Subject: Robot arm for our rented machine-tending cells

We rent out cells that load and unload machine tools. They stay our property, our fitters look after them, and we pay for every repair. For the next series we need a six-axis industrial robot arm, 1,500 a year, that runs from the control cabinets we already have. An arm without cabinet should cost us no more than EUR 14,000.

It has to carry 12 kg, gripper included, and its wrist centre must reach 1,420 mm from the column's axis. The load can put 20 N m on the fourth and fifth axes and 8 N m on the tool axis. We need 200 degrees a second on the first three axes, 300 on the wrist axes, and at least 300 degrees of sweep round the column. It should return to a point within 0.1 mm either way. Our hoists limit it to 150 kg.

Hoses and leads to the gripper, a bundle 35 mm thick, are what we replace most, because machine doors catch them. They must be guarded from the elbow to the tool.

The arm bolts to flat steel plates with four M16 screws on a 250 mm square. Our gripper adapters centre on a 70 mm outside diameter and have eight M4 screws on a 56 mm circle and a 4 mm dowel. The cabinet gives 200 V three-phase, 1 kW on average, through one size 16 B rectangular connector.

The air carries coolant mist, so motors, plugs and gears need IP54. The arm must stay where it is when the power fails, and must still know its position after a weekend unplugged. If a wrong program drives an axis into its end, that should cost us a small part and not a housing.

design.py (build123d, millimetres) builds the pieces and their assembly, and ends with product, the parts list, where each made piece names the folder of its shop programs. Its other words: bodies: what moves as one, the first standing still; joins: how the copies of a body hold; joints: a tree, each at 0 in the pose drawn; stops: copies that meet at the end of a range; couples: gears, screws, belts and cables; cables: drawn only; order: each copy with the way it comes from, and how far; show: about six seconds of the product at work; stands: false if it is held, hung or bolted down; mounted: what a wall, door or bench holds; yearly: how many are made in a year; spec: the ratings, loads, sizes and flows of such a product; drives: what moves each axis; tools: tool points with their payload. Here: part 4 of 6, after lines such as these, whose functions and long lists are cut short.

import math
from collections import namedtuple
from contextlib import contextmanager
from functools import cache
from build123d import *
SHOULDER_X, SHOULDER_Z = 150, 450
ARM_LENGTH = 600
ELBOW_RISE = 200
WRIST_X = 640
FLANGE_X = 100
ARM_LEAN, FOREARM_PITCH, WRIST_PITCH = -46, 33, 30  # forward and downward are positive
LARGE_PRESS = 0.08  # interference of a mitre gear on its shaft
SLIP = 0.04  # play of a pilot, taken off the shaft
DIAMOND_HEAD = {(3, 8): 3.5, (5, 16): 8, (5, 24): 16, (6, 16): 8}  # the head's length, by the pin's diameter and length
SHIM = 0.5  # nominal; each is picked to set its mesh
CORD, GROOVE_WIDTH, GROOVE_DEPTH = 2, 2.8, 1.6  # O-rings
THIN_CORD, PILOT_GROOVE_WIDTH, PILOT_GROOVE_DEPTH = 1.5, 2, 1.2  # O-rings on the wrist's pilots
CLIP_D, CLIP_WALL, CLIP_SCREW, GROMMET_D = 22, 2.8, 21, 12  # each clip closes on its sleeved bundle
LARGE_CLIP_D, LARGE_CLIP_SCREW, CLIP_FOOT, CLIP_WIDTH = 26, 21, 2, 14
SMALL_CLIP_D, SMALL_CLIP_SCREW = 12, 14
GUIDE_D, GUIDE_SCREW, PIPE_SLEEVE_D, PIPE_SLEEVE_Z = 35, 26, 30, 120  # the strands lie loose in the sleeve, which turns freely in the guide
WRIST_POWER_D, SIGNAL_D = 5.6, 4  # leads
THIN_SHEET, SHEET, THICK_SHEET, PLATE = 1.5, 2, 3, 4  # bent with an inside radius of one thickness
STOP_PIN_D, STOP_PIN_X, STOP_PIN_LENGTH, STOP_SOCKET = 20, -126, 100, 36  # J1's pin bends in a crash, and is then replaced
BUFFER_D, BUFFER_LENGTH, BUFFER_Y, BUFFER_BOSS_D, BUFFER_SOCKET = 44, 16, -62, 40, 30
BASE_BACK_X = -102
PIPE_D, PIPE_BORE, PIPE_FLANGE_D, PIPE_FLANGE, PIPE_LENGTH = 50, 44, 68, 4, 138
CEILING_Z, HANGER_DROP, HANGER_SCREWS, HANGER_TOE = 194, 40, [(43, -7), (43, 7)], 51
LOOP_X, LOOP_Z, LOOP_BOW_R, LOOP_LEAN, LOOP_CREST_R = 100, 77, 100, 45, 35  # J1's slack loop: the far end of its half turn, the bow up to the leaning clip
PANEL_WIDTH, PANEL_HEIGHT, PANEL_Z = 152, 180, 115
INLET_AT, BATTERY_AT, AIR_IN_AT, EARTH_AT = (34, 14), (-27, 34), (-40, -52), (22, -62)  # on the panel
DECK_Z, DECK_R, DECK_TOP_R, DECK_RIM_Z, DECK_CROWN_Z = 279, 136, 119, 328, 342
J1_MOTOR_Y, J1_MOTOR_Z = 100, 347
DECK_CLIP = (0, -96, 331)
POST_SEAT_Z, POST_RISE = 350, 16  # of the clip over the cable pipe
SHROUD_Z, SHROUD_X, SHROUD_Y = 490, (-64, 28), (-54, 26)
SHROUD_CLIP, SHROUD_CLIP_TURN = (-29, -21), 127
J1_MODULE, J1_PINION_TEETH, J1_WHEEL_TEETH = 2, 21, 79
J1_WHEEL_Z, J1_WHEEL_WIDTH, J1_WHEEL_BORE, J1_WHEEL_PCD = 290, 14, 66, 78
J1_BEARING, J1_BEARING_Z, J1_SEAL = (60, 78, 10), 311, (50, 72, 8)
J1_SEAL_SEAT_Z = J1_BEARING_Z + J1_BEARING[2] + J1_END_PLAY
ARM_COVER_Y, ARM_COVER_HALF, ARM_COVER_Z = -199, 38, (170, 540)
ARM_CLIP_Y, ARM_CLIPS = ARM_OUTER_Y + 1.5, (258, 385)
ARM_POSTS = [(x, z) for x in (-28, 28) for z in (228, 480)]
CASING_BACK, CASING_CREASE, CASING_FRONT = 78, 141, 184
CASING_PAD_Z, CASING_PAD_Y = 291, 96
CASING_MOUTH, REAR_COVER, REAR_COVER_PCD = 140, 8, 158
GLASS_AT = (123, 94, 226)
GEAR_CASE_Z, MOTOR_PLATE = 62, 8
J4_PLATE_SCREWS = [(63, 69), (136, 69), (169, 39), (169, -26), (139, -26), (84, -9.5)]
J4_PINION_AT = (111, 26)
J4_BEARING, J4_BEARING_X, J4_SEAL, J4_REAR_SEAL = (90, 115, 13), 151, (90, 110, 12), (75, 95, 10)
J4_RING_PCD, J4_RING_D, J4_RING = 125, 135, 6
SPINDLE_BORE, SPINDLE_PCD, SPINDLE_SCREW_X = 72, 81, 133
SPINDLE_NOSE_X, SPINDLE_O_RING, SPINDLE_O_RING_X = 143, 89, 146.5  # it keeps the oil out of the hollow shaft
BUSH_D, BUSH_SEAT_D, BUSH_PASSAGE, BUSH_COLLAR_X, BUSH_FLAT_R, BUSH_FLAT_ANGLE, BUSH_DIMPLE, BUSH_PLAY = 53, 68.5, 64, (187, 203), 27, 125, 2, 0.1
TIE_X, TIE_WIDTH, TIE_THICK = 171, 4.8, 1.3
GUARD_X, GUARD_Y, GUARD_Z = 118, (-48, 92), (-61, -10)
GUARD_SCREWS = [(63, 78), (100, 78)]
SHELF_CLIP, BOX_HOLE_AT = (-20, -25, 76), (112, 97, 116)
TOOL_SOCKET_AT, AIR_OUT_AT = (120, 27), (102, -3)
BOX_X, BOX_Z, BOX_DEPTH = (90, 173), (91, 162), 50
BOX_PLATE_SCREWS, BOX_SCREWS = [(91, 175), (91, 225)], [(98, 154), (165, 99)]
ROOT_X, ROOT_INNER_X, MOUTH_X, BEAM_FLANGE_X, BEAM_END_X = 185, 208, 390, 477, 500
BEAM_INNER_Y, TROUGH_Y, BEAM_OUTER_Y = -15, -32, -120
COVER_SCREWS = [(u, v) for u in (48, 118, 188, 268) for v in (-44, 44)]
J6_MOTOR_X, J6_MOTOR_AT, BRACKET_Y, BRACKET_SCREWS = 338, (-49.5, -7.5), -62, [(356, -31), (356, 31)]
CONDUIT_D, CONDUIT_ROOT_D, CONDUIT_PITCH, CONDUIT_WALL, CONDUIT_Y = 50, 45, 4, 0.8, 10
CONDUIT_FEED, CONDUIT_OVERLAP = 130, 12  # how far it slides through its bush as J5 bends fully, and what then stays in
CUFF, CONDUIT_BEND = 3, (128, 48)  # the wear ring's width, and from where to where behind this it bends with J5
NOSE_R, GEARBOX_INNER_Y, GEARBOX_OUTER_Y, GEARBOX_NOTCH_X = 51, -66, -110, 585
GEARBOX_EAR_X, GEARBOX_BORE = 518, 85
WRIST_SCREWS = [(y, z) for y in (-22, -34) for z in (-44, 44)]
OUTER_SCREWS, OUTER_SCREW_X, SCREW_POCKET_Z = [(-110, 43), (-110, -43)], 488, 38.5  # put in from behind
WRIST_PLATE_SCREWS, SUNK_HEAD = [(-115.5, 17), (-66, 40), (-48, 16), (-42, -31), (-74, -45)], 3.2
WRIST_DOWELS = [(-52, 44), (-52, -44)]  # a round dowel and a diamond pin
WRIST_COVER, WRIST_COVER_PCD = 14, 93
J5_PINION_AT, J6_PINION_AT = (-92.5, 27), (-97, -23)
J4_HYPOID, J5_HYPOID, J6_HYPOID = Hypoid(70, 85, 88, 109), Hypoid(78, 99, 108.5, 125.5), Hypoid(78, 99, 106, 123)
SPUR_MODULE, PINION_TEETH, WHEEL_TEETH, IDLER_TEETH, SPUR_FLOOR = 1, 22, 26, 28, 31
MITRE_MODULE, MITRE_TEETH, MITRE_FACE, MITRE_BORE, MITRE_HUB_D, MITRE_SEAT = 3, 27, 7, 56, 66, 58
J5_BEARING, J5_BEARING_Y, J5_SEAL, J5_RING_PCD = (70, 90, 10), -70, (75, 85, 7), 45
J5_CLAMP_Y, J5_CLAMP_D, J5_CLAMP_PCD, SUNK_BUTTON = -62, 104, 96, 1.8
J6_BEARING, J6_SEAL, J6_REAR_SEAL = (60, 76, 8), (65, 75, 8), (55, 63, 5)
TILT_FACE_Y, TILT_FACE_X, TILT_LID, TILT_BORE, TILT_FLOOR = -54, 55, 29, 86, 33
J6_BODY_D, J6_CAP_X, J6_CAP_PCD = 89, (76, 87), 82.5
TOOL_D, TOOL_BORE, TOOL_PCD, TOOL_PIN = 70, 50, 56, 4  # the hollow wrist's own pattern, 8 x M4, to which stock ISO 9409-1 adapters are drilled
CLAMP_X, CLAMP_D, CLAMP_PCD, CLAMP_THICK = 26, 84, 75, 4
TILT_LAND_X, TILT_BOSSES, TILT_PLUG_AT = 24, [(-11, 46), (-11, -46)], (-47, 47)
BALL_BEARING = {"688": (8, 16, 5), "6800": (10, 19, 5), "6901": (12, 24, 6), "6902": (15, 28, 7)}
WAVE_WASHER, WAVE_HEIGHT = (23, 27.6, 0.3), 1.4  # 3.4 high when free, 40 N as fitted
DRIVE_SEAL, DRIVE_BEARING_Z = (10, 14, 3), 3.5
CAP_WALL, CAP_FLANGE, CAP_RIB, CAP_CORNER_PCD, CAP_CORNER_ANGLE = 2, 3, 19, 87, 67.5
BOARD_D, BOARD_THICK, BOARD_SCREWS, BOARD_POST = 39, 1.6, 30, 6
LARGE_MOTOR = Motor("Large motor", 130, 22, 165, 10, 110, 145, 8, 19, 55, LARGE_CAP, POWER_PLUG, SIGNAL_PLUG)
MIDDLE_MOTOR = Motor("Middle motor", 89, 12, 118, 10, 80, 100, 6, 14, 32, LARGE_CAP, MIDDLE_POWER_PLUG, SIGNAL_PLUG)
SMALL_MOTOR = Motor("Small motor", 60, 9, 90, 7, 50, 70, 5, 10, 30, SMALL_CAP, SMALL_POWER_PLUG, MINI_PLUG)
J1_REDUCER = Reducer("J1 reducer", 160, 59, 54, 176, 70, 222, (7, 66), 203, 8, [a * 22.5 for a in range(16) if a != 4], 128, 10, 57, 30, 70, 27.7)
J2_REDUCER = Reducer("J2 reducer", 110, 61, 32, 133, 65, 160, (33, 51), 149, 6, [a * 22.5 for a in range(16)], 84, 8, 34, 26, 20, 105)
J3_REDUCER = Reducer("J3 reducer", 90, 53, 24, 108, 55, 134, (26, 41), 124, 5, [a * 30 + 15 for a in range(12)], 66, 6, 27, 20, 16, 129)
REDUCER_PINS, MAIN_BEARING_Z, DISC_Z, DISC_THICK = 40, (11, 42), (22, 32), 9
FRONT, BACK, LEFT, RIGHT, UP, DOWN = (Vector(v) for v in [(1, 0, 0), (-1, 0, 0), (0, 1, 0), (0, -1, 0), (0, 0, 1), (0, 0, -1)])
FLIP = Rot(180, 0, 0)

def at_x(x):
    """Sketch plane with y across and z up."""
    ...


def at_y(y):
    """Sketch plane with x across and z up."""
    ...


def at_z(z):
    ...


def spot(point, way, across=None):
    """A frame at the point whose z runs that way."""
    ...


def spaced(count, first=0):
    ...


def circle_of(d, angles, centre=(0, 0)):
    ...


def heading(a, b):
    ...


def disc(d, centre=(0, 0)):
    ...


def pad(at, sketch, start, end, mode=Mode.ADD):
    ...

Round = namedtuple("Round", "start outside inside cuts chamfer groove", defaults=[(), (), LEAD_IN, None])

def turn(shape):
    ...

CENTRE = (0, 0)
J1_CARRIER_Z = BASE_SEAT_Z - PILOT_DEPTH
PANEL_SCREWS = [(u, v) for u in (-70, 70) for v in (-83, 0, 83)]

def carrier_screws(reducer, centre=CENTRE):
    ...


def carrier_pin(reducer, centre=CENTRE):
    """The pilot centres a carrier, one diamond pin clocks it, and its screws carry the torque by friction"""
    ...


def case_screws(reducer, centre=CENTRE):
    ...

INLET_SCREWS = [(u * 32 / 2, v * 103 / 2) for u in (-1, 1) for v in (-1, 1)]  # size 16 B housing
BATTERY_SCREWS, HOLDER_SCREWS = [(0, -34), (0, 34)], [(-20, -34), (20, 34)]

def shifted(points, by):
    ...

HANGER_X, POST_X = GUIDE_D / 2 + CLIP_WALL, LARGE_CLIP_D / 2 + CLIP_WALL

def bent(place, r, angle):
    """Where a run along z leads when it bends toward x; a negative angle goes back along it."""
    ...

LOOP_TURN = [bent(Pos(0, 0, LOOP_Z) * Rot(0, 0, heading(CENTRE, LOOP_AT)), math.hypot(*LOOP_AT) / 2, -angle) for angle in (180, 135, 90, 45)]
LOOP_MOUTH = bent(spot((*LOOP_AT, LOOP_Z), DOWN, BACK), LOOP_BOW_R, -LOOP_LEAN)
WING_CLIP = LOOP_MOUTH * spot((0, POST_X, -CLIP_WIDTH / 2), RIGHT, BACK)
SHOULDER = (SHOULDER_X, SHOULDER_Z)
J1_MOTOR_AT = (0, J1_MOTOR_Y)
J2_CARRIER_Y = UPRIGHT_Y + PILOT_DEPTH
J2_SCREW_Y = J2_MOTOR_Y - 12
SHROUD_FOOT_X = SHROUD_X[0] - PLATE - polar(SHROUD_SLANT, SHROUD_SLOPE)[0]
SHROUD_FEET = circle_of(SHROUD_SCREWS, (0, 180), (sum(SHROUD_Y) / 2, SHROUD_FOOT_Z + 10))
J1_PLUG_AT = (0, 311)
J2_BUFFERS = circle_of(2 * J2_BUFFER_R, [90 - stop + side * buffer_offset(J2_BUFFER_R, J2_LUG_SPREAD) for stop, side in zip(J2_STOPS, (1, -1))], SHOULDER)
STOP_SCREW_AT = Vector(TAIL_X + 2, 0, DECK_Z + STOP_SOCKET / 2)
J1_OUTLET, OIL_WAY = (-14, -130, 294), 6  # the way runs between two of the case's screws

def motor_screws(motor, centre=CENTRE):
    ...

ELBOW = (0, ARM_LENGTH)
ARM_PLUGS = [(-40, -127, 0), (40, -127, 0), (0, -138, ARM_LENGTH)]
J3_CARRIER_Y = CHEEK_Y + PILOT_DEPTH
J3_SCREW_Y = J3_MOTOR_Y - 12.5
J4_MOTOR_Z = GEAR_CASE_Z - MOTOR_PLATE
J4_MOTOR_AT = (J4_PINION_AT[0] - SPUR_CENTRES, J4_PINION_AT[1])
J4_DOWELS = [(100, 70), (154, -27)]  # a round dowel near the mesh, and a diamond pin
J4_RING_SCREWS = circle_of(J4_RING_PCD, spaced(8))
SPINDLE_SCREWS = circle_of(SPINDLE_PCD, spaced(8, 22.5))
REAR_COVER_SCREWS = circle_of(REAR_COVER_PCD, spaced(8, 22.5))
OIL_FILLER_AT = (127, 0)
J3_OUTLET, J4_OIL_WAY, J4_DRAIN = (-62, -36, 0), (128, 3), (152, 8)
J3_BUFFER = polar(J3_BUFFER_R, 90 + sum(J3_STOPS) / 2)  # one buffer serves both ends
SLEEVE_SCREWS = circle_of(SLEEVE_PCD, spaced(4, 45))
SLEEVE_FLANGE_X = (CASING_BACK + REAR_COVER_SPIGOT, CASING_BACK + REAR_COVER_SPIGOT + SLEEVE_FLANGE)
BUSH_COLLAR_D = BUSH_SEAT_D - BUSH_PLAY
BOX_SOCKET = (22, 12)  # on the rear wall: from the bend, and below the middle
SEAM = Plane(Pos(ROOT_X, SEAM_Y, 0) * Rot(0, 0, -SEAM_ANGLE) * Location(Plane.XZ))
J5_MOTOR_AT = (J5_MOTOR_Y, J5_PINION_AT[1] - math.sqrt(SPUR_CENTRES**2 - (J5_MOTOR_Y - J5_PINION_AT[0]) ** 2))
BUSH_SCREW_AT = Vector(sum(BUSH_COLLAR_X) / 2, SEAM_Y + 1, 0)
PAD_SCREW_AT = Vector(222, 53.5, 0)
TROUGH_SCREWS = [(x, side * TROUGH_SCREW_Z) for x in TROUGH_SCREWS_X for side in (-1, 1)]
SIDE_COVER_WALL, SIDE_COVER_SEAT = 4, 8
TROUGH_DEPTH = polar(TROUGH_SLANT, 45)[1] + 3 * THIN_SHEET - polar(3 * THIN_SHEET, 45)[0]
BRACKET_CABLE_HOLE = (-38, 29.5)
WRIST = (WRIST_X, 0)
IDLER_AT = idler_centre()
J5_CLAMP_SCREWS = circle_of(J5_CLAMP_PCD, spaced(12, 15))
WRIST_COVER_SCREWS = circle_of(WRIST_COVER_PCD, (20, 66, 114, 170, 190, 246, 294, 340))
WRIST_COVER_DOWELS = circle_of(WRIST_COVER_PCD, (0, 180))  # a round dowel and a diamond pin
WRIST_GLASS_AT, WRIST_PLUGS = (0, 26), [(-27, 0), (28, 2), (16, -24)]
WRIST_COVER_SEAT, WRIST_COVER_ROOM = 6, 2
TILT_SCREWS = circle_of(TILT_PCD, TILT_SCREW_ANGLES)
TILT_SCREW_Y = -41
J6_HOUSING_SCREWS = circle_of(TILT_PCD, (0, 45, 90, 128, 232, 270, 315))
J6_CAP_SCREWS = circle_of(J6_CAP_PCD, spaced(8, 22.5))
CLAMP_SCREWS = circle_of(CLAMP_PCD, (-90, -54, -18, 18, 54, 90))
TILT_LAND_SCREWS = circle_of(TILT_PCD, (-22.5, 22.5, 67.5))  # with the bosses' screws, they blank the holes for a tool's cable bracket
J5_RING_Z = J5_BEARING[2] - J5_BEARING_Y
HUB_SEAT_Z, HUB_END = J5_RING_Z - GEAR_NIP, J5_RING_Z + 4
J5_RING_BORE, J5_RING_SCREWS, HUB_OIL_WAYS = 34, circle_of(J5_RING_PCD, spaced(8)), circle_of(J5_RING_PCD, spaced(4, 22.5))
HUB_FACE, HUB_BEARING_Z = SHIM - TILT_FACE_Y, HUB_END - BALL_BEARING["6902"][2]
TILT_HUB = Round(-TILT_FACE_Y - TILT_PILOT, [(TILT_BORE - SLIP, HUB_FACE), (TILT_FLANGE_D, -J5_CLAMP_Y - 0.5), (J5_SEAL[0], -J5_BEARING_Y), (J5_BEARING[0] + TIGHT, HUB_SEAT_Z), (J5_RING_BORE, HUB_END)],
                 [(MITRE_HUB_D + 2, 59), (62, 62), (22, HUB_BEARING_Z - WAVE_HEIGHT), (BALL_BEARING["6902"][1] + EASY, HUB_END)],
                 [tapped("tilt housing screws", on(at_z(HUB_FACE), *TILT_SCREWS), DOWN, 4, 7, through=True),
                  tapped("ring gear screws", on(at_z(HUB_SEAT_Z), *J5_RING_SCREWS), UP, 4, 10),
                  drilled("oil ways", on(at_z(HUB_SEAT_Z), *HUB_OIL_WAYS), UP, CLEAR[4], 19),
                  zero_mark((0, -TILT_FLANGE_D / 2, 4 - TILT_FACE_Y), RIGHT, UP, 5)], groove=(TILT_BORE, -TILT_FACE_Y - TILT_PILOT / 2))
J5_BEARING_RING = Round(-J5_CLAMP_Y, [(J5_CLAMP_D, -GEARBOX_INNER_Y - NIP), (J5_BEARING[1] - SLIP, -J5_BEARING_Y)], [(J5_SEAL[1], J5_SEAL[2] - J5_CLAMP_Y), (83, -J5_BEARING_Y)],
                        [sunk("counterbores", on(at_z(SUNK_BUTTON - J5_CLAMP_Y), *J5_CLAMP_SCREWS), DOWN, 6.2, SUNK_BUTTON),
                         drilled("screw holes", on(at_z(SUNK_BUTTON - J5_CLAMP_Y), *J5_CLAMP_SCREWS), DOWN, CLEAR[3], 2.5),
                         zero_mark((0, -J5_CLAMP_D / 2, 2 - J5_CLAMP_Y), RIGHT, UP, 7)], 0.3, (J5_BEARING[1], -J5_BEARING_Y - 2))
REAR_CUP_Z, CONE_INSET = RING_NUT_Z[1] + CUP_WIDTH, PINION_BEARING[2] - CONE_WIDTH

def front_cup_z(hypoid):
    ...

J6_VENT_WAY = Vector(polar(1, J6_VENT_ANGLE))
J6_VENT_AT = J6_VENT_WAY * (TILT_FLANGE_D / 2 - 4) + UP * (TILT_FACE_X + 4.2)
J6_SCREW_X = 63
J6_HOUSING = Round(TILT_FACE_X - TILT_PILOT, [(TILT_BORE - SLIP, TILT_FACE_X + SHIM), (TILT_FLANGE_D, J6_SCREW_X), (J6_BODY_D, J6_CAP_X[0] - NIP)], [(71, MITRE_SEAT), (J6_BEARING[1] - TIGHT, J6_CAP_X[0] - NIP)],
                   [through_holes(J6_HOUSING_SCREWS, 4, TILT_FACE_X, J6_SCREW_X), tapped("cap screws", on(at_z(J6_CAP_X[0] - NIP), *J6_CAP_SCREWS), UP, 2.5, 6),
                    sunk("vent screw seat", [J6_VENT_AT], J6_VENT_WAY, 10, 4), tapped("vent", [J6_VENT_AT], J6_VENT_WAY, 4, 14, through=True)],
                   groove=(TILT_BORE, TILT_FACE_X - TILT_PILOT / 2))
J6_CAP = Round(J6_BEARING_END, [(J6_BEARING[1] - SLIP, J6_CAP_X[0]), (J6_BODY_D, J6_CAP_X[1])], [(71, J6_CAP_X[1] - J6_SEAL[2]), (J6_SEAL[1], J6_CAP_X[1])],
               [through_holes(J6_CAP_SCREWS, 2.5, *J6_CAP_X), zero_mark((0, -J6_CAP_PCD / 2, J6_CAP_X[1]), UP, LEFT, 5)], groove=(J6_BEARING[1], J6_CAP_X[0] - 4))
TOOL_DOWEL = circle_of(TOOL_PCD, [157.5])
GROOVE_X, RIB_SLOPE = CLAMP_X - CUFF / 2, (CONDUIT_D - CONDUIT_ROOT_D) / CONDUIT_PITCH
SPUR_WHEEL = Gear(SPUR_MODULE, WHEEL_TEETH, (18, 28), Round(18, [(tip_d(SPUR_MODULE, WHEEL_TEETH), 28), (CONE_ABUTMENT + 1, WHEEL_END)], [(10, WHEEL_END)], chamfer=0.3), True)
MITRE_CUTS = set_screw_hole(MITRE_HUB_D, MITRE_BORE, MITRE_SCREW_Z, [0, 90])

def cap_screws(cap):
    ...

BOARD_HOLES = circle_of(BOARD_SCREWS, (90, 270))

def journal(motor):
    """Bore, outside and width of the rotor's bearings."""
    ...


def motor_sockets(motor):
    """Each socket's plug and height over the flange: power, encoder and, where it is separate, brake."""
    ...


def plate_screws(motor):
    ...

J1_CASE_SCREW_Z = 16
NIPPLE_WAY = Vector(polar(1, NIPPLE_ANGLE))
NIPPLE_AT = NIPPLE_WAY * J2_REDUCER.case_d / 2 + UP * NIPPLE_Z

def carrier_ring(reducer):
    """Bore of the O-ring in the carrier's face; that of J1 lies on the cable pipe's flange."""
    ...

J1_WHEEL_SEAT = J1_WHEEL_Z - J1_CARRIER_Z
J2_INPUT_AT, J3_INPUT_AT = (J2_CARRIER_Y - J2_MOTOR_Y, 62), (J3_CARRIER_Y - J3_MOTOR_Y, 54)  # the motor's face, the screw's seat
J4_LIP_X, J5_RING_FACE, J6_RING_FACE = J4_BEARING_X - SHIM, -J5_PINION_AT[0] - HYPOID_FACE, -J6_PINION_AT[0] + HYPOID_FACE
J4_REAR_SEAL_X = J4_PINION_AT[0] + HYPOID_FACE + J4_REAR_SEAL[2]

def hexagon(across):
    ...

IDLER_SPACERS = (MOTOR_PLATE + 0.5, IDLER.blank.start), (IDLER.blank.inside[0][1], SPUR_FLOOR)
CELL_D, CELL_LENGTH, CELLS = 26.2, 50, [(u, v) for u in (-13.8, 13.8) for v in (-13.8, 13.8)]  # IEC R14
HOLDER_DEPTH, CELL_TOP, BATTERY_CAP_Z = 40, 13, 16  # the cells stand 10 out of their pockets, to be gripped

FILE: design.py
def make_panel_socket():
    """The panel's face lies on z = 0."""
    with BuildPart() as fitting:
        turn(Round(-10, [(20, 0), (27, 3), (24, 6), (30, 15)], chamfer=1))
        pad(at_z, disc(21), 12, 15, Mode.SUBTRACT)
    return fitting.part


def make_air_union():
    with BuildPart() as fitting:
        turn(Round(-14, [(11, -9), (14, 16), (13, 19), (16, 26)]))
        pad(at_z, hexagon(19), 0, 14)
        Hole(3)
        pad(at_z, disc(10), 16, 26, Mode.SUBTRACT)
    return fitting.part


@cache
def conduit_stations():
    """Middle, direction and diameter at each crest and root of the ribs."""
    cuff = Pos(WRIST_X, 0, 0) * Rot(0, WRIST_PITCH, 0)
    end, way = (cuff * Pos(GROOVE_X - 2 * CONDUIT_PITCH, 0, 0)).position, cuff.x_axis.direction
    bow = Edge.make_bezier((MOUTH_X - 60, CONDUIT_Y, 0), (MOUTH_X + 10, CONDUIT_Y, 0), (BEAM_END_X, CONDUIT_Y + 8, 38), end - way * 76, end)
    count = 2 * round(bow.length / CONDUIT_PITCH)
    ribs = [(bow @ (k / count), bow % (k / count), CONDUIT_D if k % 2 else CONDUIT_ROOT_D) for k in range(count + 1)]
    first, last = (count + 1 - 2 * round(length / CONDUIT_PITCH) for length in CONDUIT_BEND)
    mouth = BUSH_COLLAR_X[1]
    tail = [(mouth - CONDUIT_OVERLAP - CONDUIT_FEED, 0), *[(mouth + 15 * k, CONDUIT_Y * math.sin(k * math.pi / 8) ** 2) for k in range(5)], (ribs[0][0].X - CONDUIT_PITCH / 2, CONDUIT_Y)]
    return ([(Vector(x, y, 0), FRONT, CONDUIT_D) for x, y in tail] + ribs[:first + 1],
            ribs[last:] + [(end + way * (k * CONDUIT_PITCH / 2), way, CONDUIT_D if k % 2 else CONDUIT_ROOT_D) for k in range(1, 7)])


def corrugated(stations):
    outer, inner = ([Wire.make_circle(d / 2 - wall, Plane(point, along.cross(DOWN), along)) for point, along, d in stations] for wall in (0, CONDUIT_WALL))
    walls = [Face.make_surface_from_curves(a.edge(), b.edge()) for rings in (outer, inner) for a, b in zip(rings, rings[1:])]
    with BuildPart() as conduit:
        add(Solid(Shell(walls + [Face(outer[k], [inner[k]]) for k in (0, -1)])).fix())
    return conduit.part


def make_conduit():
    return corrugated(conduit_stations()[0])


def make_conduit_cuff():
    return corrugated(conduit_stations()[1])


# ================================================================ where each copy sits, in the order of assembly
FLOOR = Rot(0, 0, -90)
ARM = FLOOR * Pos(SHOULDER_X, 0, SHOULDER_Z) * Rot(0, ARM_LEAN, 0)
CASING = ARM * Pos(0, 0, ARM_LENGTH) * Rot(0, FOREARM_PITCH - ARM_LEAN, 0)
BEAM = CASING * Pos(0, 0, ELBOW_RISE)
TILT = BEAM * Pos(WRIST_X, 0, 0) * Rot(0, WRIST_PITCH, 0)
LINKS = {"base": FLOOR, "turret": FLOOR, "lower arm": ARM, "elbow": CASING, "forearm": BEAM, "tilt": TILT, "flange": TILT}

PLACES, BODIES, JOINS, BENCHES, AXES, LEADS, BOARD_LEADS = {}, {link: [] for link in LINKS}, [], [[]], {}, {}, []

def lay(link, plane):
    return link * Location(plane)


def z_of(place, sign=1):
    return place.z_axis.direction * sign


def lift(z):
    return Pos(0, 0, z)


def copy_of(piece, body, place):
    PLACES.setdefault(piece, []).append(place)
    name = f"{piece}-{len(PLACES[piece])}"
    BODIES.setdefault(body, []).append(name)
    return name


def step(names, way, travel):
    BENCHES[-1].append({"put": names, "from": [round(v, 6) for v in way], "travel": travel})
    return names


def put(piece, body, place, side=1, travel=80, at=(CENTRE,), way=None):
    """Copies that come in along the z of their place, from that side."""
    return step([copy_of(piece, body, place * Pos(*p)) for p in at], way or z_of(place, side), travel)[0]


def screws(d, length, body, place, at, side=1):
    names = [copy_of(f"Screw M{d}x{length}", body, place * Pos(*p) * Rot(90 - 90 * side, 0, 0)) for p in at]
    return step(names, z_of(place, side), length + 2)[0]


def dowels(d, length, body, place, at, host, side=1):
    for name in step([copy_of(f"Dowel {d}x{length}", body, place * Pos(*p)) for p in at], z_of(place, side), length + 2):
        JOINS.append([name, host, "press"])
    return name


def press(name, host):
    JOINS.append([name, host, "press"])
    return name


def diamond_pin(d, length, body, face, at, locator, host, side=1):
    """Its head stands on the host's face, relieved toward the pilot or round dowel that locates the piece."""
    place = face * Pos(*at) * Rot(0, 0, heading(locator, at)) * Rot(90 - 90 * side, 0, 0) * lift(DIAMOND_HEAD[d, length] - length)
    press(put(f"Diamond pin {d}x{length}", body, place, travel=length + 2), host)


def bearing(piece, inner_body, outer_body, place, side=1, travel=80):
    return step([copy_of(f"{piece} inner ring", inner_body, place), copy_of(f"{piece} outer ring", outer_body, place)], z_of(place, side), travel)


def o_ring(bore, body, face, side):
    """In its groove under the face, which looks to that side."""
    put(f"O-ring {bore}", body, face * lift(side * (CORD / 2 - GROOVE_DEPTH)), side)


@contextmanager
def bench(name, way, travel):
    """What is put together inside is built aside, and goes in as one."""
    BENCHES.append([])
    yield
    steps = BENCHES.pop()
    BENCHES[-1].append({"group": name, "steps": steps})
    step([f"@{name}"], way, travel)


def with_o_ring(piece, shape, body, place, side=1):
    """A turned piece that goes in with the O-ring in its pilot's groove."""
    d, z = shape.groove
    with bench(f"{piece} with its O-ring", z_of(place, side), 80):
        name = put(piece, body, place)
        put(f"Thin O-ring {d - 2 * THIN_CORD:g}", body, place * lift(z), 1 if 2 * z > shape.start + shape.outside[-1][1] else -1, 15)
    return name


def servo(axis, motor, body, place, outlets, key=0):
    """A motor on its flange, with encoder, cap and plugs; outlets turn the plugs, key turns the rotor."""
    name, rotor, top, width = motor.name, f"{axis} rotor", motor.length + motor.plate, journal(motor)[2]
    AXES[rotor] = (body, place)
    parts = [copy_of(f"{name} rotor", rotor, place * Rot(0, 0, key))] + [copy_of(f"{name} {part}", body, place) for part in ("frame", "stator", "brake", "end plate")]
    parts.append(copy_of(f"{name} seal", body, place * FLIP))
    step(parts + [copy_of(f"{name} bearing", body, place * lift(z)) for z in (1, top - 2 - width)], z_of(place), 50)
    o_ring(motor.pilot + 1, body, place, -1)
    JOINS.append([put("Encoder magnet", rotor, place * lift(top)), parts[0], "glue"])
    board = place * lift(top + BOARD_POST + BOARD_THICK)
    put("Encoder board", body, board * FLIP, -1)
    screws(2.5, 6, body, board, BOARD_HOLES)
    BOARD_LEADS.append((body, place, motor))
    if plate_screws(motor):
        screws(4, 12, body, place * lift(top - 4), plate_screws(motor))
    put(motor.cap.name, body, place * lift(top))
    screws(3, 8, body, place * lift(top + CAP_FLANGE), cap_screws(motor.cap))
    for (plug, z), lead, outlet in zip(motor_sockets(motor), ("power", "encoder", "brake"), outlets):
        mount = place * spot((motor.size / 2, 0, z), FRONT, DOWN) * Rot(0, 0, outlet)
        put(plug.name, body, mount, travel=20)
        LEADS[f"{axis} {lead}"] = (body, mount * spot((plug.outlet, 0, plug.height), BACK))
    return parts[0]


def reducer_unit(reducer, carrier_body, case_body, place, *more):
    name = reducer.name
    parts = [copy_of(f"{name} case", case_body, place), copy_of(f"{name} carrier", carrier_body, place)]
    parts += [copy_of(f"{name} bearing", case_body, place * lift(z)) for z in MAIN_BEARING_Z]
    parts += [copy_of(f"{name} disc", carrier_body, place * lift(z)) for z in DISC_Z]
    for k, centre in enumerate(circle_of(2 * reducer.crank_r, spaced(3)), 1):
        if reducer is J2_REDUCER:  # its case is the output, so its cranks turn on the spot
            AXES[f"J2 crank {k}"] = (carrier_body, place * Pos(*centre, DISC_Z[1]))
        parts.append(copy_of(f"{name} crank", f"J2 crank {k}" if reducer is J2_REDUCER else carrier_body, place * Pos(*centre)))
    step(parts + list(more), z_of(place), 50)
    o_ring(reducer.case_d + 1, case_body, place * lift(reducer.flange[1]), 1)
    o_ring(carrier_ring(reducer), carrier_body, place, -1)


def meshing(centre, teeth, phase, other, other_teeth):
    """The turn of the other gear that puts its gaps on this one's teeth."""
    line = heading(centre, other)
    return line + 180 + 180 / other_teeth - (phase - line) * teeth / other_teeth


def motor_pinion(body, place):
    put("Motor pinion", body, place, travel=40)
    put("Set screw M4x4", body, place * spot((-8.99, 0, 13), BACK), travel=10)


def small_servo(axis, body, face, centre, wheel, sockets, outlets):
    """A wrist motor with its pinion, behind a face whose z runs toward the gears."""
    line = heading(centre, wheel)
    with bench(f"{axis} motor", z_of(face, -1), 60):
        servo(axis, SMALL_MOTOR, body, face * Pos(*centre) * Rot(0, 0, sockets) * FLIP, outlets, sockets - line)
        motor_pinion(f"{axis} rotor", face * Pos(*centre) * Rot(0, 0, line))
    screws(5, 16, body, face * lift(-SMALL_MOTOR.flange), motor_screws(SMALL_MOTOR, centre), -1)


def hypoid_pinion(axis, hypoid, body, place):
    """Built and preloaded on the bench, it slides in against its shim; the ring nut goes on over the wheel."""
    shaft, size = f"{axis} pinion", "Short" if hypoid is J4_HYPOID else "Long"
    AXES[shaft] = (body, place)
    put("Pinion shim", body, place * lift(hypoid.shoulder - SHIM), -1)
    with bench(shaft, z_of(place, -1), 160):
        spindle = put(f"{axis} hypoid pinion", shaft, place)
        press(bearing("Pinion bearing", shaft, body, place * lift(front_cup_z(hypoid)), -1)[0], spindle)
        put(f"{size} cone spacer", shaft, place, -1)
        put(f"{size} cup spacer", body, place, -1)
        press(bearing("Pinion bearing", shaft, body, place * lift(REAR_CUP_Z) * FLIP)[0], spindle)
        put("Spur wheel", shaft, place, -1, 30)
        put("Thin nut M10", shaft, place * lift(SPUR_WHEEL.face[0] - 5), -1, 15)
    put("Ring nut", body, place, -1, 30)


def mitre_gear(body, place, shaft):
    press(put("Mitre gear", body, place, -1, 40), shaft)
    for cut in MITRE_CUTS:
        put("Set screw M4x4", body, place * spot(cut.points[0] - cut.way * (1 - LARGE_PRESS / 2), cut.way), travel=5)


def buffer(body, centre, casting):
    place = lay(LINKS[body], at_y(BUFFER_Y)) * Pos(*centre)
    with bench(f"buffer {len(PLACES.get('Buffer', [])) + 1}", z_of(place), 40):
        press(put("Buffer pin", body, place), casting)
        put("Buffer", body, place, -1, 50)


def panel_fitting(piece, nut, body, place, thickness):
    fitting = put(piece, body, place, travel=30)
    put(nut, body, place * lift(-thickness) * FLIP, travel=16)
    if piece == "Panel socket":
        press(put("Dust cap", body, place, travel=10), fitting)


HANGER_SEAT, POST_SEAT = FLOOR * lift(CEILING_Z), FLOOR * lift(POST_SEAT_Z) * Rot(0, 0, -90) * FLIP
BASE_CLIP, POST_CLIP = FLOOR * WING_CLIP, POST_SEAT * spot((POST_X, 0, -POST_RISE), BACK)
BASE_GUIDE = HANGER_SEAT * spot((HANGER_X, 0, -HANGER_DROP), BACK)
ROOF_CLIP = FLOOR * Pos(*SHROUD_CLIP, SHROUD_Z) * Rot(0, 0, SHROUD_CLIP_TURN) * FLIP
BASE_TAG = FLOOR * Pos(*HANGER_SCREWS[0], CEILING_Z - PLATE - 1)


def large_clip(body, place, way):
    put("Large clip", body, place, travel=200, way=way)
    screws(4, 6, body, place * lift(CLIP_FOOT), [(LARGE_CLIP_SCREW, 0)])


def fit_base_and_turret():
    j1, j1_motor = FLOOR * lift(J1_CARRIER_Z), FLOOR * Pos(0, J1_MOTOR_Y, J1_MOTOR_Z)
    AXES["J1 input"] = ("turret", j1)
    put("Turret", "turret", FLOOR)
    for centre in J2_BUFFERS:
        buffer("turret", centre, "Turret-1")
    press(put("Pipe seal", "turret", FLOOR * lift(J1_SEAL_SEAT_Z + J1_SEAL[2] + 2) * FLIP), "Turret-1")
    with bench("J1 reducer", DOWN, 90):
        reducer_unit(J1_REDUCER, "base", "turret", j1, copy_of("J1 reducer pilot bearing", "base", j1 * lift(J1_REDUCER.length - J1_BEARING[2])))
        # The bearing is pressed on while the centre gear stands on the anvil; its outer ring then slides into the turret
        with bench("J1 centre gear", UP, 40):
            wheel = j1 * Rot(0, 0, meshing(J1_MOTOR_AT, J1_PINION_TEETH, 180, CENTRE, J1_WHEEL_TEETH))
            gear = put("J1 reducer input", "J1 input", wheel)
            put("J1 wheel", "J1 input", wheel * lift(J1_WHEEL_SEAT))
            screws(5, 20, "J1 input", wheel * lift(J1_WHEEL_SEAT + J1_WHEEL_WIDTH), circle_of(J1_WHEEL_PCD, spaced(6)))
            press(bearing("J1 input bearing", "J1 input", "turret", FLOOR * lift(J1_BEARING_Z))[0], gear)
    screws(8, 65, "turret", j1 * lift(J1_CASE_SCREW_Z), case_screws(J1_REDUCER), -1)
    put("Stop pin", "turret", FLOOR * Pos(STOP_PIN_X, 0, DECK_Z + STOP_SOCKET - STOP_PIN_LENGTH), -1, 40)
    put("Set screw M6x8", "turret", FLOOR * spot((STOP_PIN_X - (STOP_PIN_D - SLIP) / 2 - 8, 0, STOP_SCREW_AT.Z), BACK), travel=16)
    put("Cable pipe", "base", j1 * lift(-PIPE_FLANGE), -1, 150)
    put("Base", "base", FLOOR, -1)
    screws(10, 35, "base", FLOOR * lift(CEILING_Z), carrier_screws(J1_REDUCER), -1)
    # The harness is laid into the guide and clamped to the wing on the bench, and is drawn up the pipe as the hanger goes in
    with bench("harness hanger", DOWN, 200):
        put("Harness hanger", "base", lay(HANGER_SEAT, at_x(HANGER_X)))
        large_clip("base", BASE_CLIP, z_of(BASE_CLIP))
        put("Harness guide", "base", BASE_GUIDE)
        screws(5, 6, "base", BASE_GUIDE * lift(CLIP_FOOT), [(GUIDE_SCREW, 0)])
    put("Earth tag", "base", BASE_TAG, -1, 200)
    screws(4, 12, "base", BASE_TAG, [CENTRE], -1)
    screws(4, 12, "base", FLOOR * lift(CEILING_Z - PLATE), HANGER_SCREWS[1:], -1)
    put("Harness post", "turret", lay(POST_SEAT, at_x(POST_X)), way=UP)
    screws(4, 12, "turret", POST_SEAT * lift(-PLATE), HANGER_SCREWS, -1)
    large_clip("turret", POST_CLIP, UP)
    with bench("J1 motor", UP, 220):
        servo("J1", LARGE_MOTOR, "turret", j1_motor * Rot(0, 0, 180), (0, 60, 150))
        pinion = j1_motor * Rot(0, 0, 180) * FLIP
        put("J1 pinion", "J1 rotor", pinion)
        put("Set screw M4x8", "J1 rotor", pinion * spot((-17.49, 0, 28), BACK), travel=12)
    screws(8, 35, "turret", j1_motor * lift(LARGE_MOTOR.flange), motor_screws(LARGE_MOTOR))


PANEL = FLOOR * spot((BASE_BACK_X, 0, PANEL_Z), BACK, RIGHT)
HOLDER_BACK = PANEL * Pos(*BATTERY_AT, PLATE - HOLDER_DEPTH)


def fit_connector_plate():
    face = PANEL * lift(PLATE)
    with bench("connector plate", z_of(PANEL), 100):
        put("Connector plate", "base", PANEL)
        put("Inlet", "base", face, at=[INLET_AT])
        screws(4, 10, "base", face * lift(5), shifted(INLET_SCREWS, INLET_AT))
        panel_fitting("Air union", "Union nut", "base", face * Pos(*AIR_IN_AT), PLATE)
        for z in (-1, -2):
            put("Earth tag", "base", PANEL * lift(z), -1, at=[EARTH_AT])
        screws(4, 6, "base", PANEL * lift(-2), [EARTH_AT], -1)
        holder = put("Battery holder", "base", face, at=[BATTERY_AT])
        screws(4, 8, "base", face * lift(3), shifted(HOLDER_SCREWS, BATTERY_AT))
        JOINS.append([put("Battery fuse", "base", HOLDER_BACK, -1, 10), holder, "glue"])
        put("Cell", "base", face * lift(CELL_TOP - CELL_LENGTH), at=shifted(CELLS, BATTERY_AT))
        put("Battery cap", "base", face, at=[BATTERY_AT])
        screws(4, 20, "base", face * lift(BATTERY_CAP_Z), shifted(BATTERY_SCREWS, BATTERY_AT))
    screws(5, 12, "base", face, PANEL_SCREWS)


def axial_servo(axis, motor, reducer, body, carrier, turn, outlets, stations, screw):
    """A motor on the joint's axis, with the reducer's input gear on its shaft."""
    face, screw_seat = stations
    place = carrier * lift(face) * Rot(0, 0, turn) * FLIP
    with bench(f"{axis} motor", z_of(place), 200):
        servo(axis, motor, body, place, outlets)
        put(f"{reducer.name} input", f"{axis} rotor", carrier * Rot(0, 0, turn))
        screws(motor.screw - 2, screw, f"{axis} rotor", carrier * lift(screw_seat), [CENTRE])
    screws(motor.screw, motor.flange + 13, body, place * lift(motor.flange), motor_screws(motor))


J2_CARRIER = lay(FLOOR, at_y(J2_CARRIER_Y)) * Pos(*SHOULDER)
J3_CARRIER = lay(CASING, at_y(J3_CARRIER_Y))


def fit_lower_arm():
    diamond_pin(6, 16, "turret", J2_CARRIER, carrier_pin(J2_REDUCER), CENTRE, "Turret-1")
    with bench("lower arm", z_of(J2_CARRIER), 120):
        put("Lower arm", "lower arm", ARM)
        for reducer, body, carrier, case, length in ((J2_REDUCER, "turret", J2_CARRIER, lay(ARM, at_y(J2_CARRIER_Y)), 35),
                                                     (J3_REDUCER, "elbow", J3_CARRIER, lay(ARM, at_y(J3_CARRIER_Y)) * Pos(*ELBOW), 30)):
            with bench(reducer.name, z_of(case, -1), 60):
                reducer_unit(reducer, body, "lower arm", carrier)
                PLACES[f"{reducer.name} case"] = [case]
            screws(reducer.case_screw, length, "lower arm", case * lift(reducer.flange[0]), case_screws(reducer), -1)
        put("Grease nipple", "lower arm", lay(ARM, at_y(J2_CARRIER_Y)) * spot(NIPPLE_AT, NIPPLE_WAY), travel=10)
        for plug in ARM_PLUGS:
            put("Oil plug", "lower arm", ARM * spot(plug, RIGHT), travel=20)
    screws(8, 25, "turret", J2_CARRIER * lift(J2_CARRIER_Y - J2_SCREW_Y), carrier_screws(J2_REDUCER), -1)
    axial_servo("J2", LARGE_MOTOR, J2_REDUCER, "turret", J2_CARRIER, -90, (0, 90, 100), J2_INPUT_AT, 40)
    put("Oil plug", "turret", FLOOR * spot((0, 141, J1_PLUG_AT[1]), LEFT), travel=40)
    put("Oil plug", "turret", FLOOR * spot(J1_OUTLET, RIGHT), travel=20)


J4 = lay(BEAM, at_x(0))
J5, J6 = lay(TILT, at_y(0)), lay(TILT, at_x(0))
J4_CLIP_SCREW = REAR_COVER_SCREWS[4]
J4_CLIP = J4 * spot((J4_CLIP_SCREW[0] + SMALL_CLIP_SCREW, J4_CLIP_SCREW[1], CASING_BACK - REAR_COVER), DOWN, BACK)


def fit_elbow():
    gears = lay(CASING, at_z(J4_MOTOR_Z))
    line = heading(J4_MOTOR_AT, J4_PINION_AT)
    with bench("elbow", z_of(J3_CARRIER, -1), 60):
        casing = put("Elbow casing", "elbow", CASING)
        buffer("elbow", J3_BUFFER, casing)
        diamond_pin(6, 16, "elbow", J3_CARRIER, carrier_pin(J3_REDUCER), CENTRE, casing)
        press(put("J4 front seal", "elbow", J4 * lift(J4_BEARING_X + J4_BEARING[2] + J4_SEAL[2] + 4) * FLIP, travel=120), casing)
        spindle = put("J4 spindle", "forearm", J4, -1, 120)
        inner, outer = bearing("J4 bearing", "forearm", "elbow", J4 * lift(J4_BEARING_X), -1, 100)
        press(inner, spindle)
        press(outer, casing)
        put("J4 bearing ring", "elbow", J4, -1)
        screws(5, 16, "elbow", J4 * lift(J4_BEARING_X - J4_RING), J4_RING_SCREWS, -1)
        put("J4 ring shim", "forearm", J4 * lift(J4_LIP_X), -1)
        with bench("J4 ring gear", z_of(J4, -1), 80):
            put("J4 ring gear", "forearm", J4)
            put(f"O-ring {SPINDLE_O_RING}", "forearm", J4 * lift(SPINDLE_O_RING_X), travel=12)
        put("Forearm", "forearm", BEAM, way=z_of(J4))
        screws(5, 70, "forearm", J4 * lift(SPINDLE_SCREW_X), SPINDLE_SCREWS, -1)
        press(put("J4 rear seal", "forearm", J4 * lift(J4_REAR_SEAL_X) * FLIP), "J4 ring gear-1")
        with bench("rear cover", z_of(J4, -1), 130):
            put("J4 sleeve", "elbow", J4)
            put(f"O-ring {J4_REAR_SEAL[0]}", "elbow", J4 * lift(SLEEVE_FLANGE_X[0] - GROOVE_WIDTH / 2), -1, 20)
            put("Rear cover", "elbow", J4 * lift(CASING_BACK), -1, 20)
            screws(4, 10, "elbow", J4 * lift(SLEEVE_FLANGE_X[1]), SLEEVE_SCREWS)
        screws(5, 16, "elbow", J4 * lift(CASING_BACK - REAR_COVER), [p for p in REAR_COVER_SCREWS if p != J4_CLIP_SCREW], -1)
        hypoid_pinion("J4", J4_HYPOID, "elbow", gears * Pos(*J4_PINION_AT) * Rot(0, 0, meshing(J4_MOTOR_AT, PINION_TEETH, line, J4_PINION_AT, WHEEL_TEETH)))
        dowels(5, 16, "elbow", gears, J4_DOWELS[:1], casing, -1)
        diamond_pin(5, 16, "elbow", gears * lift(MOTOR_PLATE), J4_DOWELS[1], J4_DOWELS[0], casing, -1)
        put("J4 motor plate", "elbow", gears, -1, 140)
        screws(5, 16, "elbow", gears, J4_PLATE_SCREWS, -1)
        small_servo("J4", "elbow", gears, J4_MOTOR_AT, J4_PINION_AT, 90, (-60, -60))
        put("Sight glass", "elbow", CASING * spot(Vector(GLASS_AT) + RIGHT * 4, LEFT), travel=20)
        put("Oil plug", "elbow", CASING * Pos(*OIL_FILLER_AT, CASING_PAD_Z - 3), travel=20)
        put("Oil plug", "elbow", gears * Pos(*J4_DRAIN) * FLIP, travel=20)
        put("Oil plug", "elbow", CASING * spot(J3_OUTLET, BACK), travel=20)
    ring = J3_CARRIER * lift(J3_CARRIER_Y - J3_SCREW_Y - THICK_SHEET)
    put("J3 screw ring", "elbow", ring, -1, 140)
    screws(6, 25, "elbow", ring, carrier_screws(J3_REDUCER), -1)
    axial_servo("J3", MIDDLE_MOTOR, J3_REDUCER, "elbow", J3_CARRIER, 180, (60, 60), J3_INPUT_AT, 55)


def fit_j6_motor():
    face = J4 * lift(J6_MOTOR_X)
    with bench("J6 motor", z_of(J5), 110):
        put("J6 motor bracket", "forearm", face)
        put("Long grommet", "forearm", face, travel=15, at=[BRACKET_CABLE_HOLE])
        with bench("J6 servo", z_of(face, -1), 40):
            rotor = servo("J6", SMALL_MOTOR, "forearm", face * Pos(*J6_MOTOR_AT) * Rot(0, 0, 90) * FLIP, (135, 95), 90)
        screws(5, 16, "forearm", face * lift(-SMALL_MOTOR.flange), motor_screws(SMALL_MOTOR, J6_MOTOR_AT), -1)
        coupling = put("Coupling", "J6 rotor", face * Pos(*J6_MOTOR_AT, SMALL_MOTOR.shaft + 1), travel=40)
    screws(5, 20, "forearm", lay(BEAM, at_y(BRACKET_Y - 9)), BRACKET_SCREWS)
    JOINS.extend([[coupling, rotor, "clamp"], [coupling, "Drive shaft-1", "clamp"]])


def fit_tilt_head():
    put("Mitre shim", "tilt", J5 * lift(-TILT_FACE_Y), -1, 40)
    with bench("tilt head", z_of(J5, -1), 60):
        housing = put("Tilt housing", "tilt", TILT)
        press(put("J6 rear seal", "tilt", J6 * lift(TILT_FLOOR - J6_REAR_SEAL[2])), housing)
        put("Mitre shim", "tilt", J6 * lift(TILT_FACE_X), travel=20)
        with bench("J6 unit", z_of(J6), 50):
            holder = with_o_ring("J6 housing", J6_HOUSING, "tilt", J6)
            inner, outer = bearing("J6 bearing", "flange", "tilt", J6 * lift(MITRE_SEAT))
            cap = with_o_ring("J6 cap", J6_CAP, "tilt", J6)
            screws(2.5, 16, "tilt", J6 * lift(J6_CAP_X[1]), J6_CAP_SCREWS)
            press(put("J6 front seal", "tilt", J6 * lift(J6_CAP_X[1]) * FLIP, -1), cap)
            flange = put("Tool flange", "flange", J6)
            press(inner, flange)
            press(outer, holder)
            mitre_gear("flange", J6, flange)
            dowels(TOOL_PIN, 14, "flange", J6 * lift(FLANGE_X - 6), TOOL_DOWEL, flange)
        screws(4, 16, "tilt", J6 * lift(J6_SCREW_X), J6_HOUSING_SCREWS)
        screws(4, 8, "tilt", J6 * spot(J6_VENT_AT, J6_VENT_WAY), [CENTRE])
    screws(4, 20, "tilt", J5 * lift(-TILT_SCREW_Y), TILT_SCREWS, -1)

def fit_wrist():
    gears, side = J4 * lift(BEAM_END_X), lay(BEAM, at_y(0)) * Pos(*WRIST)
    drive_turn = heading(J6_MOTOR_AT, IDLER_AT)
    idler_turn = meshing(J6_MOTOR_AT, PINION_TEETH, drive_turn, IDLER_AT, IDLER_TEETH)
    with bench("wrist", z_of(J4), 160):
        box = put("Wrist gearbox", "forearm", BEAM)
        inner, outer = bearing("J5 bearing", "tilt", "forearm", J5 * lift(-J5_BEARING_Y), -1)
        ring = with_o_ring("J5 bearing ring", J5_BEARING_RING, "forearm", side, -1)
        put("Button screw", "forearm", side * lift(SUNK_BUTTON - J5_CLAMP_Y) * FLIP, travel=12, at=J5_CLAMP_SCREWS)
        press(put("J5 seal", "forearm", side * lift(-J5_CLAMP_Y), -1), ring)
        hub = with_o_ring("Tilt hub", TILT_HUB, "tilt", J5, -1)
        put("Wave washer", "tilt", J5 * lift(HUB_BEARING_Z - WAVE_HEIGHT))
        middle = bearing("Bearing 6902", "cross shaft", "tilt", J5 * lift(HUB_BEARING_Z))
        put("J5 ring shim", "tilt", J5 * lift(J5_RING_Z))
        put("J5 ring gear", "tilt", J5)
        screws(4, 12, "tilt", J5 * lift(HUB_END), J5_RING_SCREWS)
        with bench("cross shaft", z_of(J5, -1), 110):
            shaft = put("Cross shaft", "cross shaft", J5)
            mitre_gear("cross shaft", J5, shaft)
        BENCHES[-1].append({"put": [press(copy_of("Key 5x25", "cross shaft", J5), shaft)], "path": [list(J5.x_axis.direction * 6), list(z_of(J5) * 40)]})
        press(put("J6 ring gear", "cross shaft", J5), shaft)
        lid = side * lift(-GEARBOX_OUTER_Y)
        dowels(3, 8, "forearm", lid * lift(-4.5), WRIST_COVER_DOWELS[:1], box)
        diamond_pin(3, 8, "forearm", lid, WRIST_COVER_DOWELS[1], WRIST_COVER_DOWELS[0], box)
        end = bearing("Bearing 6901", "cross shaft", "forearm", lid * lift(WRIST_COVER_ROOM))
        with bench("wrist cover", z_of(lid), 40):
            cover = put("Wrist cover", "forearm", lid)
            put("J6 ring shim", "forearm", lid * lift(WRIST_COVER_ROOM + BALL_BEARING["6901"][2]), -1, 20)
            put("Oil plug", "forearm", lid * lift(WRIST_COVER - 2), travel=20, at=WRIST_PLUGS)
            put("Sight glass", "forearm", lid * lift(WRIST_COVER - 3), travel=20, at=[WRIST_GLASS_AT])
        screws(3, 12, "forearm", lid * lift(WRIST_COVER_SEAT), WRIST_COVER_SCREWS)
        for pair in ((inner, hub), (outer, box), (middle[0], shaft), (end[0], shaft)):
            press(*pair)
        j5_turn = meshing(J5_MOTOR_AT, PINION_TEETH, heading(J5_MOTOR_AT, J5_PINION_AT), J5_PINION_AT, WHEEL_TEETH)
        hypoid_pinion("J5", J5_HYPOID, "forearm", gears * Pos(*J5_PINION_AT) * Rot(0, 0, j5_turn))
        hypoid_pinion("J6", J6_HYPOID, "forearm", gears * Pos(*J6_PINION_AT) * Rot(0, 0, meshing(IDLER_AT, IDLER_TEETH, idler_turn, J6_PINION_AT, WHEEL_TEETH)))
        pin = dowels(8, 32, "forearm", gears * lift(MOTOR_PLATE + 1), [IDLER_AT], box, -1)
        put("Short spacer", "forearm", gears * lift(IDLER_SPACERS[1][0]), -1, 30, [IDLER_AT])
        idler = gears * Pos(*IDLER_AT) * Rot(0, 0, idler_turn)
        AXES["J6 idler"] = ("forearm", idler)
        with bench("idler", z_of(gears, -1), 40):
            wheel = put("Idler", "J6 idler", idler)
            for z in (22.5, 17.5):
                inner, outer = bearing("Bearing 688", "forearm", "J6 idler", idler * lift(z), -1, 20)
                press(inner, pin)
                press(outer, wheel)
        put("Long spacer", "forearm", gears * lift(IDLER_SPACERS[0][0]), -1, 30, [IDLER_AT])
        dowels(5, 24, "forearm", gears * lift(-8), WRIST_DOWELS[:1], box, -1)
        diamond_pin(5, 24, "forearm", gears * lift(MOTOR_PLATE), WRIST_DOWELS[1], WRIST_DOWELS[0], box, -1)
        with bench("wrist motor plate", z_of(gears, -1), 40):
            plate = put("Wrist motor plate", "forearm", gears)
            drive = gears * Pos(*J6_MOTOR_AT) * Rot(0, 0, drive_turn)
            press(put("Drive shaft seal", "forearm", drive, -1, 10), plate)
            inner, outer = bearing("Bearing 6800", "J6 rotor", "forearm", drive * lift(DRIVE_BEARING_Z))
            shaft = put("Drive shaft", "J6 rotor", drive, travel=150)
            press(put("Key 3x10", "J6 rotor", drive, travel=8, way=drive.x_axis.direction), shaft)
            motor_pinion("J6 rotor", drive)
            JOINS.append([inner, shaft, "glue"])
            press(outer, plate)
        screws(3, 12, "forearm", gears * lift(SUNK_HEAD), WRIST_PLATE_SCREWS, -1)
        small_servo("J5", "forearm", gears, J5_MOTOR_AT, J5_PINION_AT, 0, (215, 200))
    screws(5, 30, "forearm", J4 * lift(GEARBOX_EAR_X), WRIST_SCREWS)
    screws(5, 30, "forearm", J4 * lift(OUTER_SCREW_X), OUTER_SCREWS, -1)


GUARD_FACE = lay(CASING, at_y(GUARD_Y[1] + PLATE))
BOX_SOCKET_AT = (BOX_X[0], CASING_PAD_Y + PLATE + BOX_DEPTH - 2 * THIN_SHEET - BOX_SOCKET[0], sum(BOX_Z) / 2 - BOX_SOCKET[1])


CLIPS = [("turret", FLOOR * Pos(*DECK_CLIP) * Rot(0, 0, 90)), *[("lower arm", lay(ARM, at_y(ARM_CLIP_Y)) * Pos(0, z)) for z in ARM_CLIPS], ("elbow", CASING * Pos(*SHELF_CLIP))]


def fit_covers():
    for body, place in CLIPS:
        put("Clip", body, place, travel=40)
        screws(5, 10, body, place * lift(CLIP_FOOT), [(CLIP_SCREW, 0)])
    put("Small clip", "elbow", J4_CLIP, travel=20)
    screws(5, 20, "elbow", J4_CLIP * lift(CLIP_FOOT), [(SMALL_CLIP_SCREW, 0)])
    with bench("conduit bush", z_of(J4, -1), 145):
        bush, tie = put("Conduit bush", "forearm", J4), copy_of("Cable tie", "forearm", J4 * lift(TIE_X) * Rot(0, 0, BUSH_FLAT_ANGLE))
        BENCHES[-1].append({"put": [tie], "in_place": "tied"})
        JOINS.append([tie, bush, "tie"])
    put("Set screw M4x4", "forearm", BEAM * spot(PAD_SCREW_AT, LEFT), travel=10)
    put("Set screw M5x16", "forearm", BEAM * spot((BUSH_SCREW_AT.X, BUSH_DIMPLE - BUSH_COLLAR_D / 2 - 16, 0), RIGHT), travel=22)
    put("Side cover", "forearm", lay(BEAM, SEAM))
    screws(4, 16, "forearm", lay(BEAM, SEAM) * lift(SIDE_COVER_SEAT), COVER_SCREWS)
    put("Trough cover", "forearm", lay(BEAM, at_y(BEAM_INNER_Y - TROUGH_DEPTH)) * FLIP)
    screws(4, 8, "forearm", lay(BEAM, at_y(BEAM_INNER_Y + THIN_SHEET)), TROUGH_SCREWS, -1)
    clamp = put("Clamp ring", "tilt", J6, -1, 20)
    # Conduit and cuff are one hose, which slides in the bush. The clamp ring is drawn back on it while the wear ring's halves go into its last groove.
    BENCHES[-1].append({"put": [copy_of("Conduit", "forearm", BEAM), copy_of("Conduit cuff", "tilt", BEAM)], "in_place": "threaded"})
    for half in (J6, J6 * Rot(0, 0, 180)):
        outward, back = half.y_axis.direction, z_of(J6, -1)
        BENCHES[-1].append({"put": [copy_of("Wear ring", "tilt", half)], "path": [list(outward * 12), list(back * 2.5), list(outward * 50 + J6.x_axis.direction * 20)], "aside": {clamp: list(back * 6)}})
    step([copy_of("Clamp screw", "tilt", J6 * Pos(*p, CLAMP_X - CLAMP_THICK) * FLIP) for p in CLAMP_SCREWS], z_of(J6, -1), 12)
    screws(4, 8, "tilt", J6 * lift(TILT_LAND_X), TILT_BOSSES, -1)
    step([copy_of("Blanking screw", "tilt", J6 * Pos(*p, TILT_LAND_X) * FLIP) for p in TILT_LAND_SCREWS], z_of(J6, -1), 10)
    put("Blanking screw", "tilt", J6 * lift(TILT_FACE_X), travel=10, at=[TILT_PLUG_AT])
    with bench("shroud", -FLOOR.x_axis.direction, 180):
        put("Cable shroud", "turret", FLOOR * lift(SHROUD_Z))
        put("Clip", "turret", ROOF_CLIP, travel=200)
        screws(5, 6, "turret", ROOF_CLIP * lift(CLIP_FOOT), [(CLIP_SCREW, 0)])
    screws(6, 12, "turret", lay(FLOOR, at_x(SHROUD_FOOT_X - PLATE)), SHROUD_FEET, -1)
    put("Arm cover", "lower arm", lay(ARM, at_y(ARM_COVER_Y)))
    screws(6, 12, "lower arm", lay(ARM, at_y(ARM_COVER_Y - THICK_SHEET)), ARM_POSTS)
    with bench("motor guard", z_of(GUARD_FACE, -1), 200):
        panel = put("Guard panel", "elbow", GUARD_FACE)
        JOINS.append([put("Motor guard", "elbow", lay(CASING, at_x(GUARD_X)), way=z_of(GUARD_FACE)), panel, "weld"])
        panel_fitting("Panel socket", "Socket nut", "elbow", GUARD_FACE * Pos(*TOOL_SOCKET_AT) * FLIP, PLATE)
        panel_fitting("Air union", "Union nut", "elbow", GUARD_FACE * Pos(*AIR_OUT_AT) * FLIP, PLATE)
    screws(6, 12, "elbow", GUARD_FACE, GUARD_SCREWS, -1)
    plate = lay(CASING, at_y(CASING_PAD_Y + PLATE))
    put("Box plate", "elbow", plate, -1)
    screws(6, 12, "elbow", plate, BOX_PLATE_SCREWS, -1)
    put("Grommet", "elbow", plate, -1, 15, [BOX_HOLE_AT[::2]])
    with bench("junction box", z_of(plate, -1), 40):
        put("Junction box", "elbow", plate * lift(-BOX_DEPTH))
        panel_fitting("Panel socket", "Socket nut", "elbow", CASING * spot(BOX_SOCKET_AT, BACK), THIN_SHEET)
    screws(4, 55, "elbow", plate * lift(-BOX_DEPTH), BOX_SCREWS, -1)


fit_base_and_turret()
fit_lower_arm()
fit_elbow()
fit_j6_motor()
fit_wrist()
fit_tilt_head()
fit_connector_plate()
fit_covers()


Way = namedtuple("Way", "body point direction")
CABLES = []
# Each strand's diameter and its place in the bundle, where they lie against each other; those of J1 and J2 leave it over the turret
STRANDS = {
    "J1 power": (7, -5.7, 6.6), "J1 encoder": (SIGNAL_D, -9.8, 2.9), "J1 brake": (SIGNAL_D, 6.4, 7.9),
    "J2 power": (7, 1, 8.7), "J2 encoder": (SIGNAL_D, 9, 4.9), "J2 brake": (SIGNAL_D, 10.2, 1),
    "J3 power": (7, -1.8, -8.5), "J3 encoder": (SIGNAL_D, 3.6, -9.6), "tool": (5, -5.9, 0.6), "air": (6, 1.3, -2.8), "camera": (SIGNAL_D, -8.3, -3.3),
    "J4 power": (WRIST_POWER_D, -0.8, 2.6), "J5 power": (WRIST_POWER_D, 4.8, 2.5), "J6 power": (WRIST_POWER_D, 7.1, -2.7),
    "J4 encoder": (SIGNAL_D, -3.7, -3.3), "J5 encoder": (SIGNAL_D, -7.2, -7.2), "J6 encoder": (SIGNAL_D, 7, -7.4),
}
TRUNK_MIDDLE = -3  # of those that go on to the elbow
ROBOT_CABLE, AIR_TUBE = "torsion-rated robot cable, PUR jacket, +/-360 degrees a metre", "polyurethane air tube 6 x 4"


def via(body, *rows):
    """Points and directions in a link's own frame."""
    return [Way(body, place.position, z_of(place)) for place in (LINKS[body] * spot(row[:3], Vector(row[3:]).normalized()) for row in rows)]


def at_place(body, place):
    return [Way(body, place.position, z_of(place))]


def in_clip(number):
    body, place = CLIPS[number]
    return at_place(body, place * spot((0, 0, CLIP_D / 2 + CLIP_WALL), RIGHT if body == "turret" else LEFT))


def cable(d, ways, finish="black rubber", **more):
    CABLES.append({"d": d, "finish": finish, **more, "through": [[body, [round(v, 2) for v in point], [round(v, 4) for v in direction]] for body, point, direction in ways]})


def along_clip(body, place, d, way, *distances):
    """Points on the line through a clip's eye."""
    return [at_place(body, place * spot(UP * (d / 2 + CLIP_WALL) + way * distance, way))[0] for distance in distances]


IN_BASE_CLIP, IN_POST_CLIP = along_clip("base", BASE_CLIP, LARGE_CLIP_D, RIGHT, -9, 9), along_clip("turret", POST_CLIP, LARGE_CLIP_D, LEFT, -9, 9)
SLACK_LOOP = [at_place("base", FLOOR * place)[0] for place in LOOP_TURN]  # here the strands are greased, and neither tied nor sleeved, so that each twists about its own axis
IN_BASE = at_place("base", FLOOR * bent(LOOP_MOUTH * lift(-CLIP_WIDTH - 2), LOOP_CREST_R, LOOP_LEAN - 90)) + IN_BASE_CLIP + SLACK_LOOP
IN_PIPE = via("base", (0, 0, LOOP_Z, 0, 0, 1)) + IN_POST_CLIP
UNDER_SHROUD = via("turret", (0, 0, 436, 0, 0, 1)) + along_clip("turret", ROOF_CLIP, CLIP_D, RIGHT, -4, 4) + via("turret", (-58, -42, 415, 0, -1, -6))
ON_DECK = via("turret", (-42, -78, 360, 3, -3, -3))
SHOULDER_LOOP = (in_clip(0) + via("turret", (64, -108, 341, 8, -2, -2), (134, -122, 322, 8, -3, 0), (174, -158, 374, 0, -1, 5))
                 + via("lower arm", (0, -165, 0, 0, 0, 1), (0, -184, ARM_COVER_Z[0], 0, -1, 20)) + in_clip(1))
ELBOW_LOOP = (in_clip(2) + via("lower arm", (0, -184, ARM_COVER_Z[1], 0, 0, 1), (0, -180, ARM_LENGTH, 0, 1, 7))
              + via("elbow", (-50, -158, 50, -1, 3, 4), (-32, -88, 90, 2, 6, 1)) + in_clip(3))
TRUNK = IN_PIPE + UNDER_SHROUD + ON_DECK + SHOULDER_LOOP + ELBOW_LOOP
FROM_UNION = at_place("base", PANEL * spot((*AIR_IN_AT, PLATE - 14), DOWN)) + via("base", (-60, 8, 74, 1, -5, 2), (-42, -42, 122, 3, -1, 5))


def at_inlet(u, v):
    return at_place("base", PANEL * spot((INLET_AT[0] + u, INLET_AT[1] + v, PLATE - 6), DOWN))
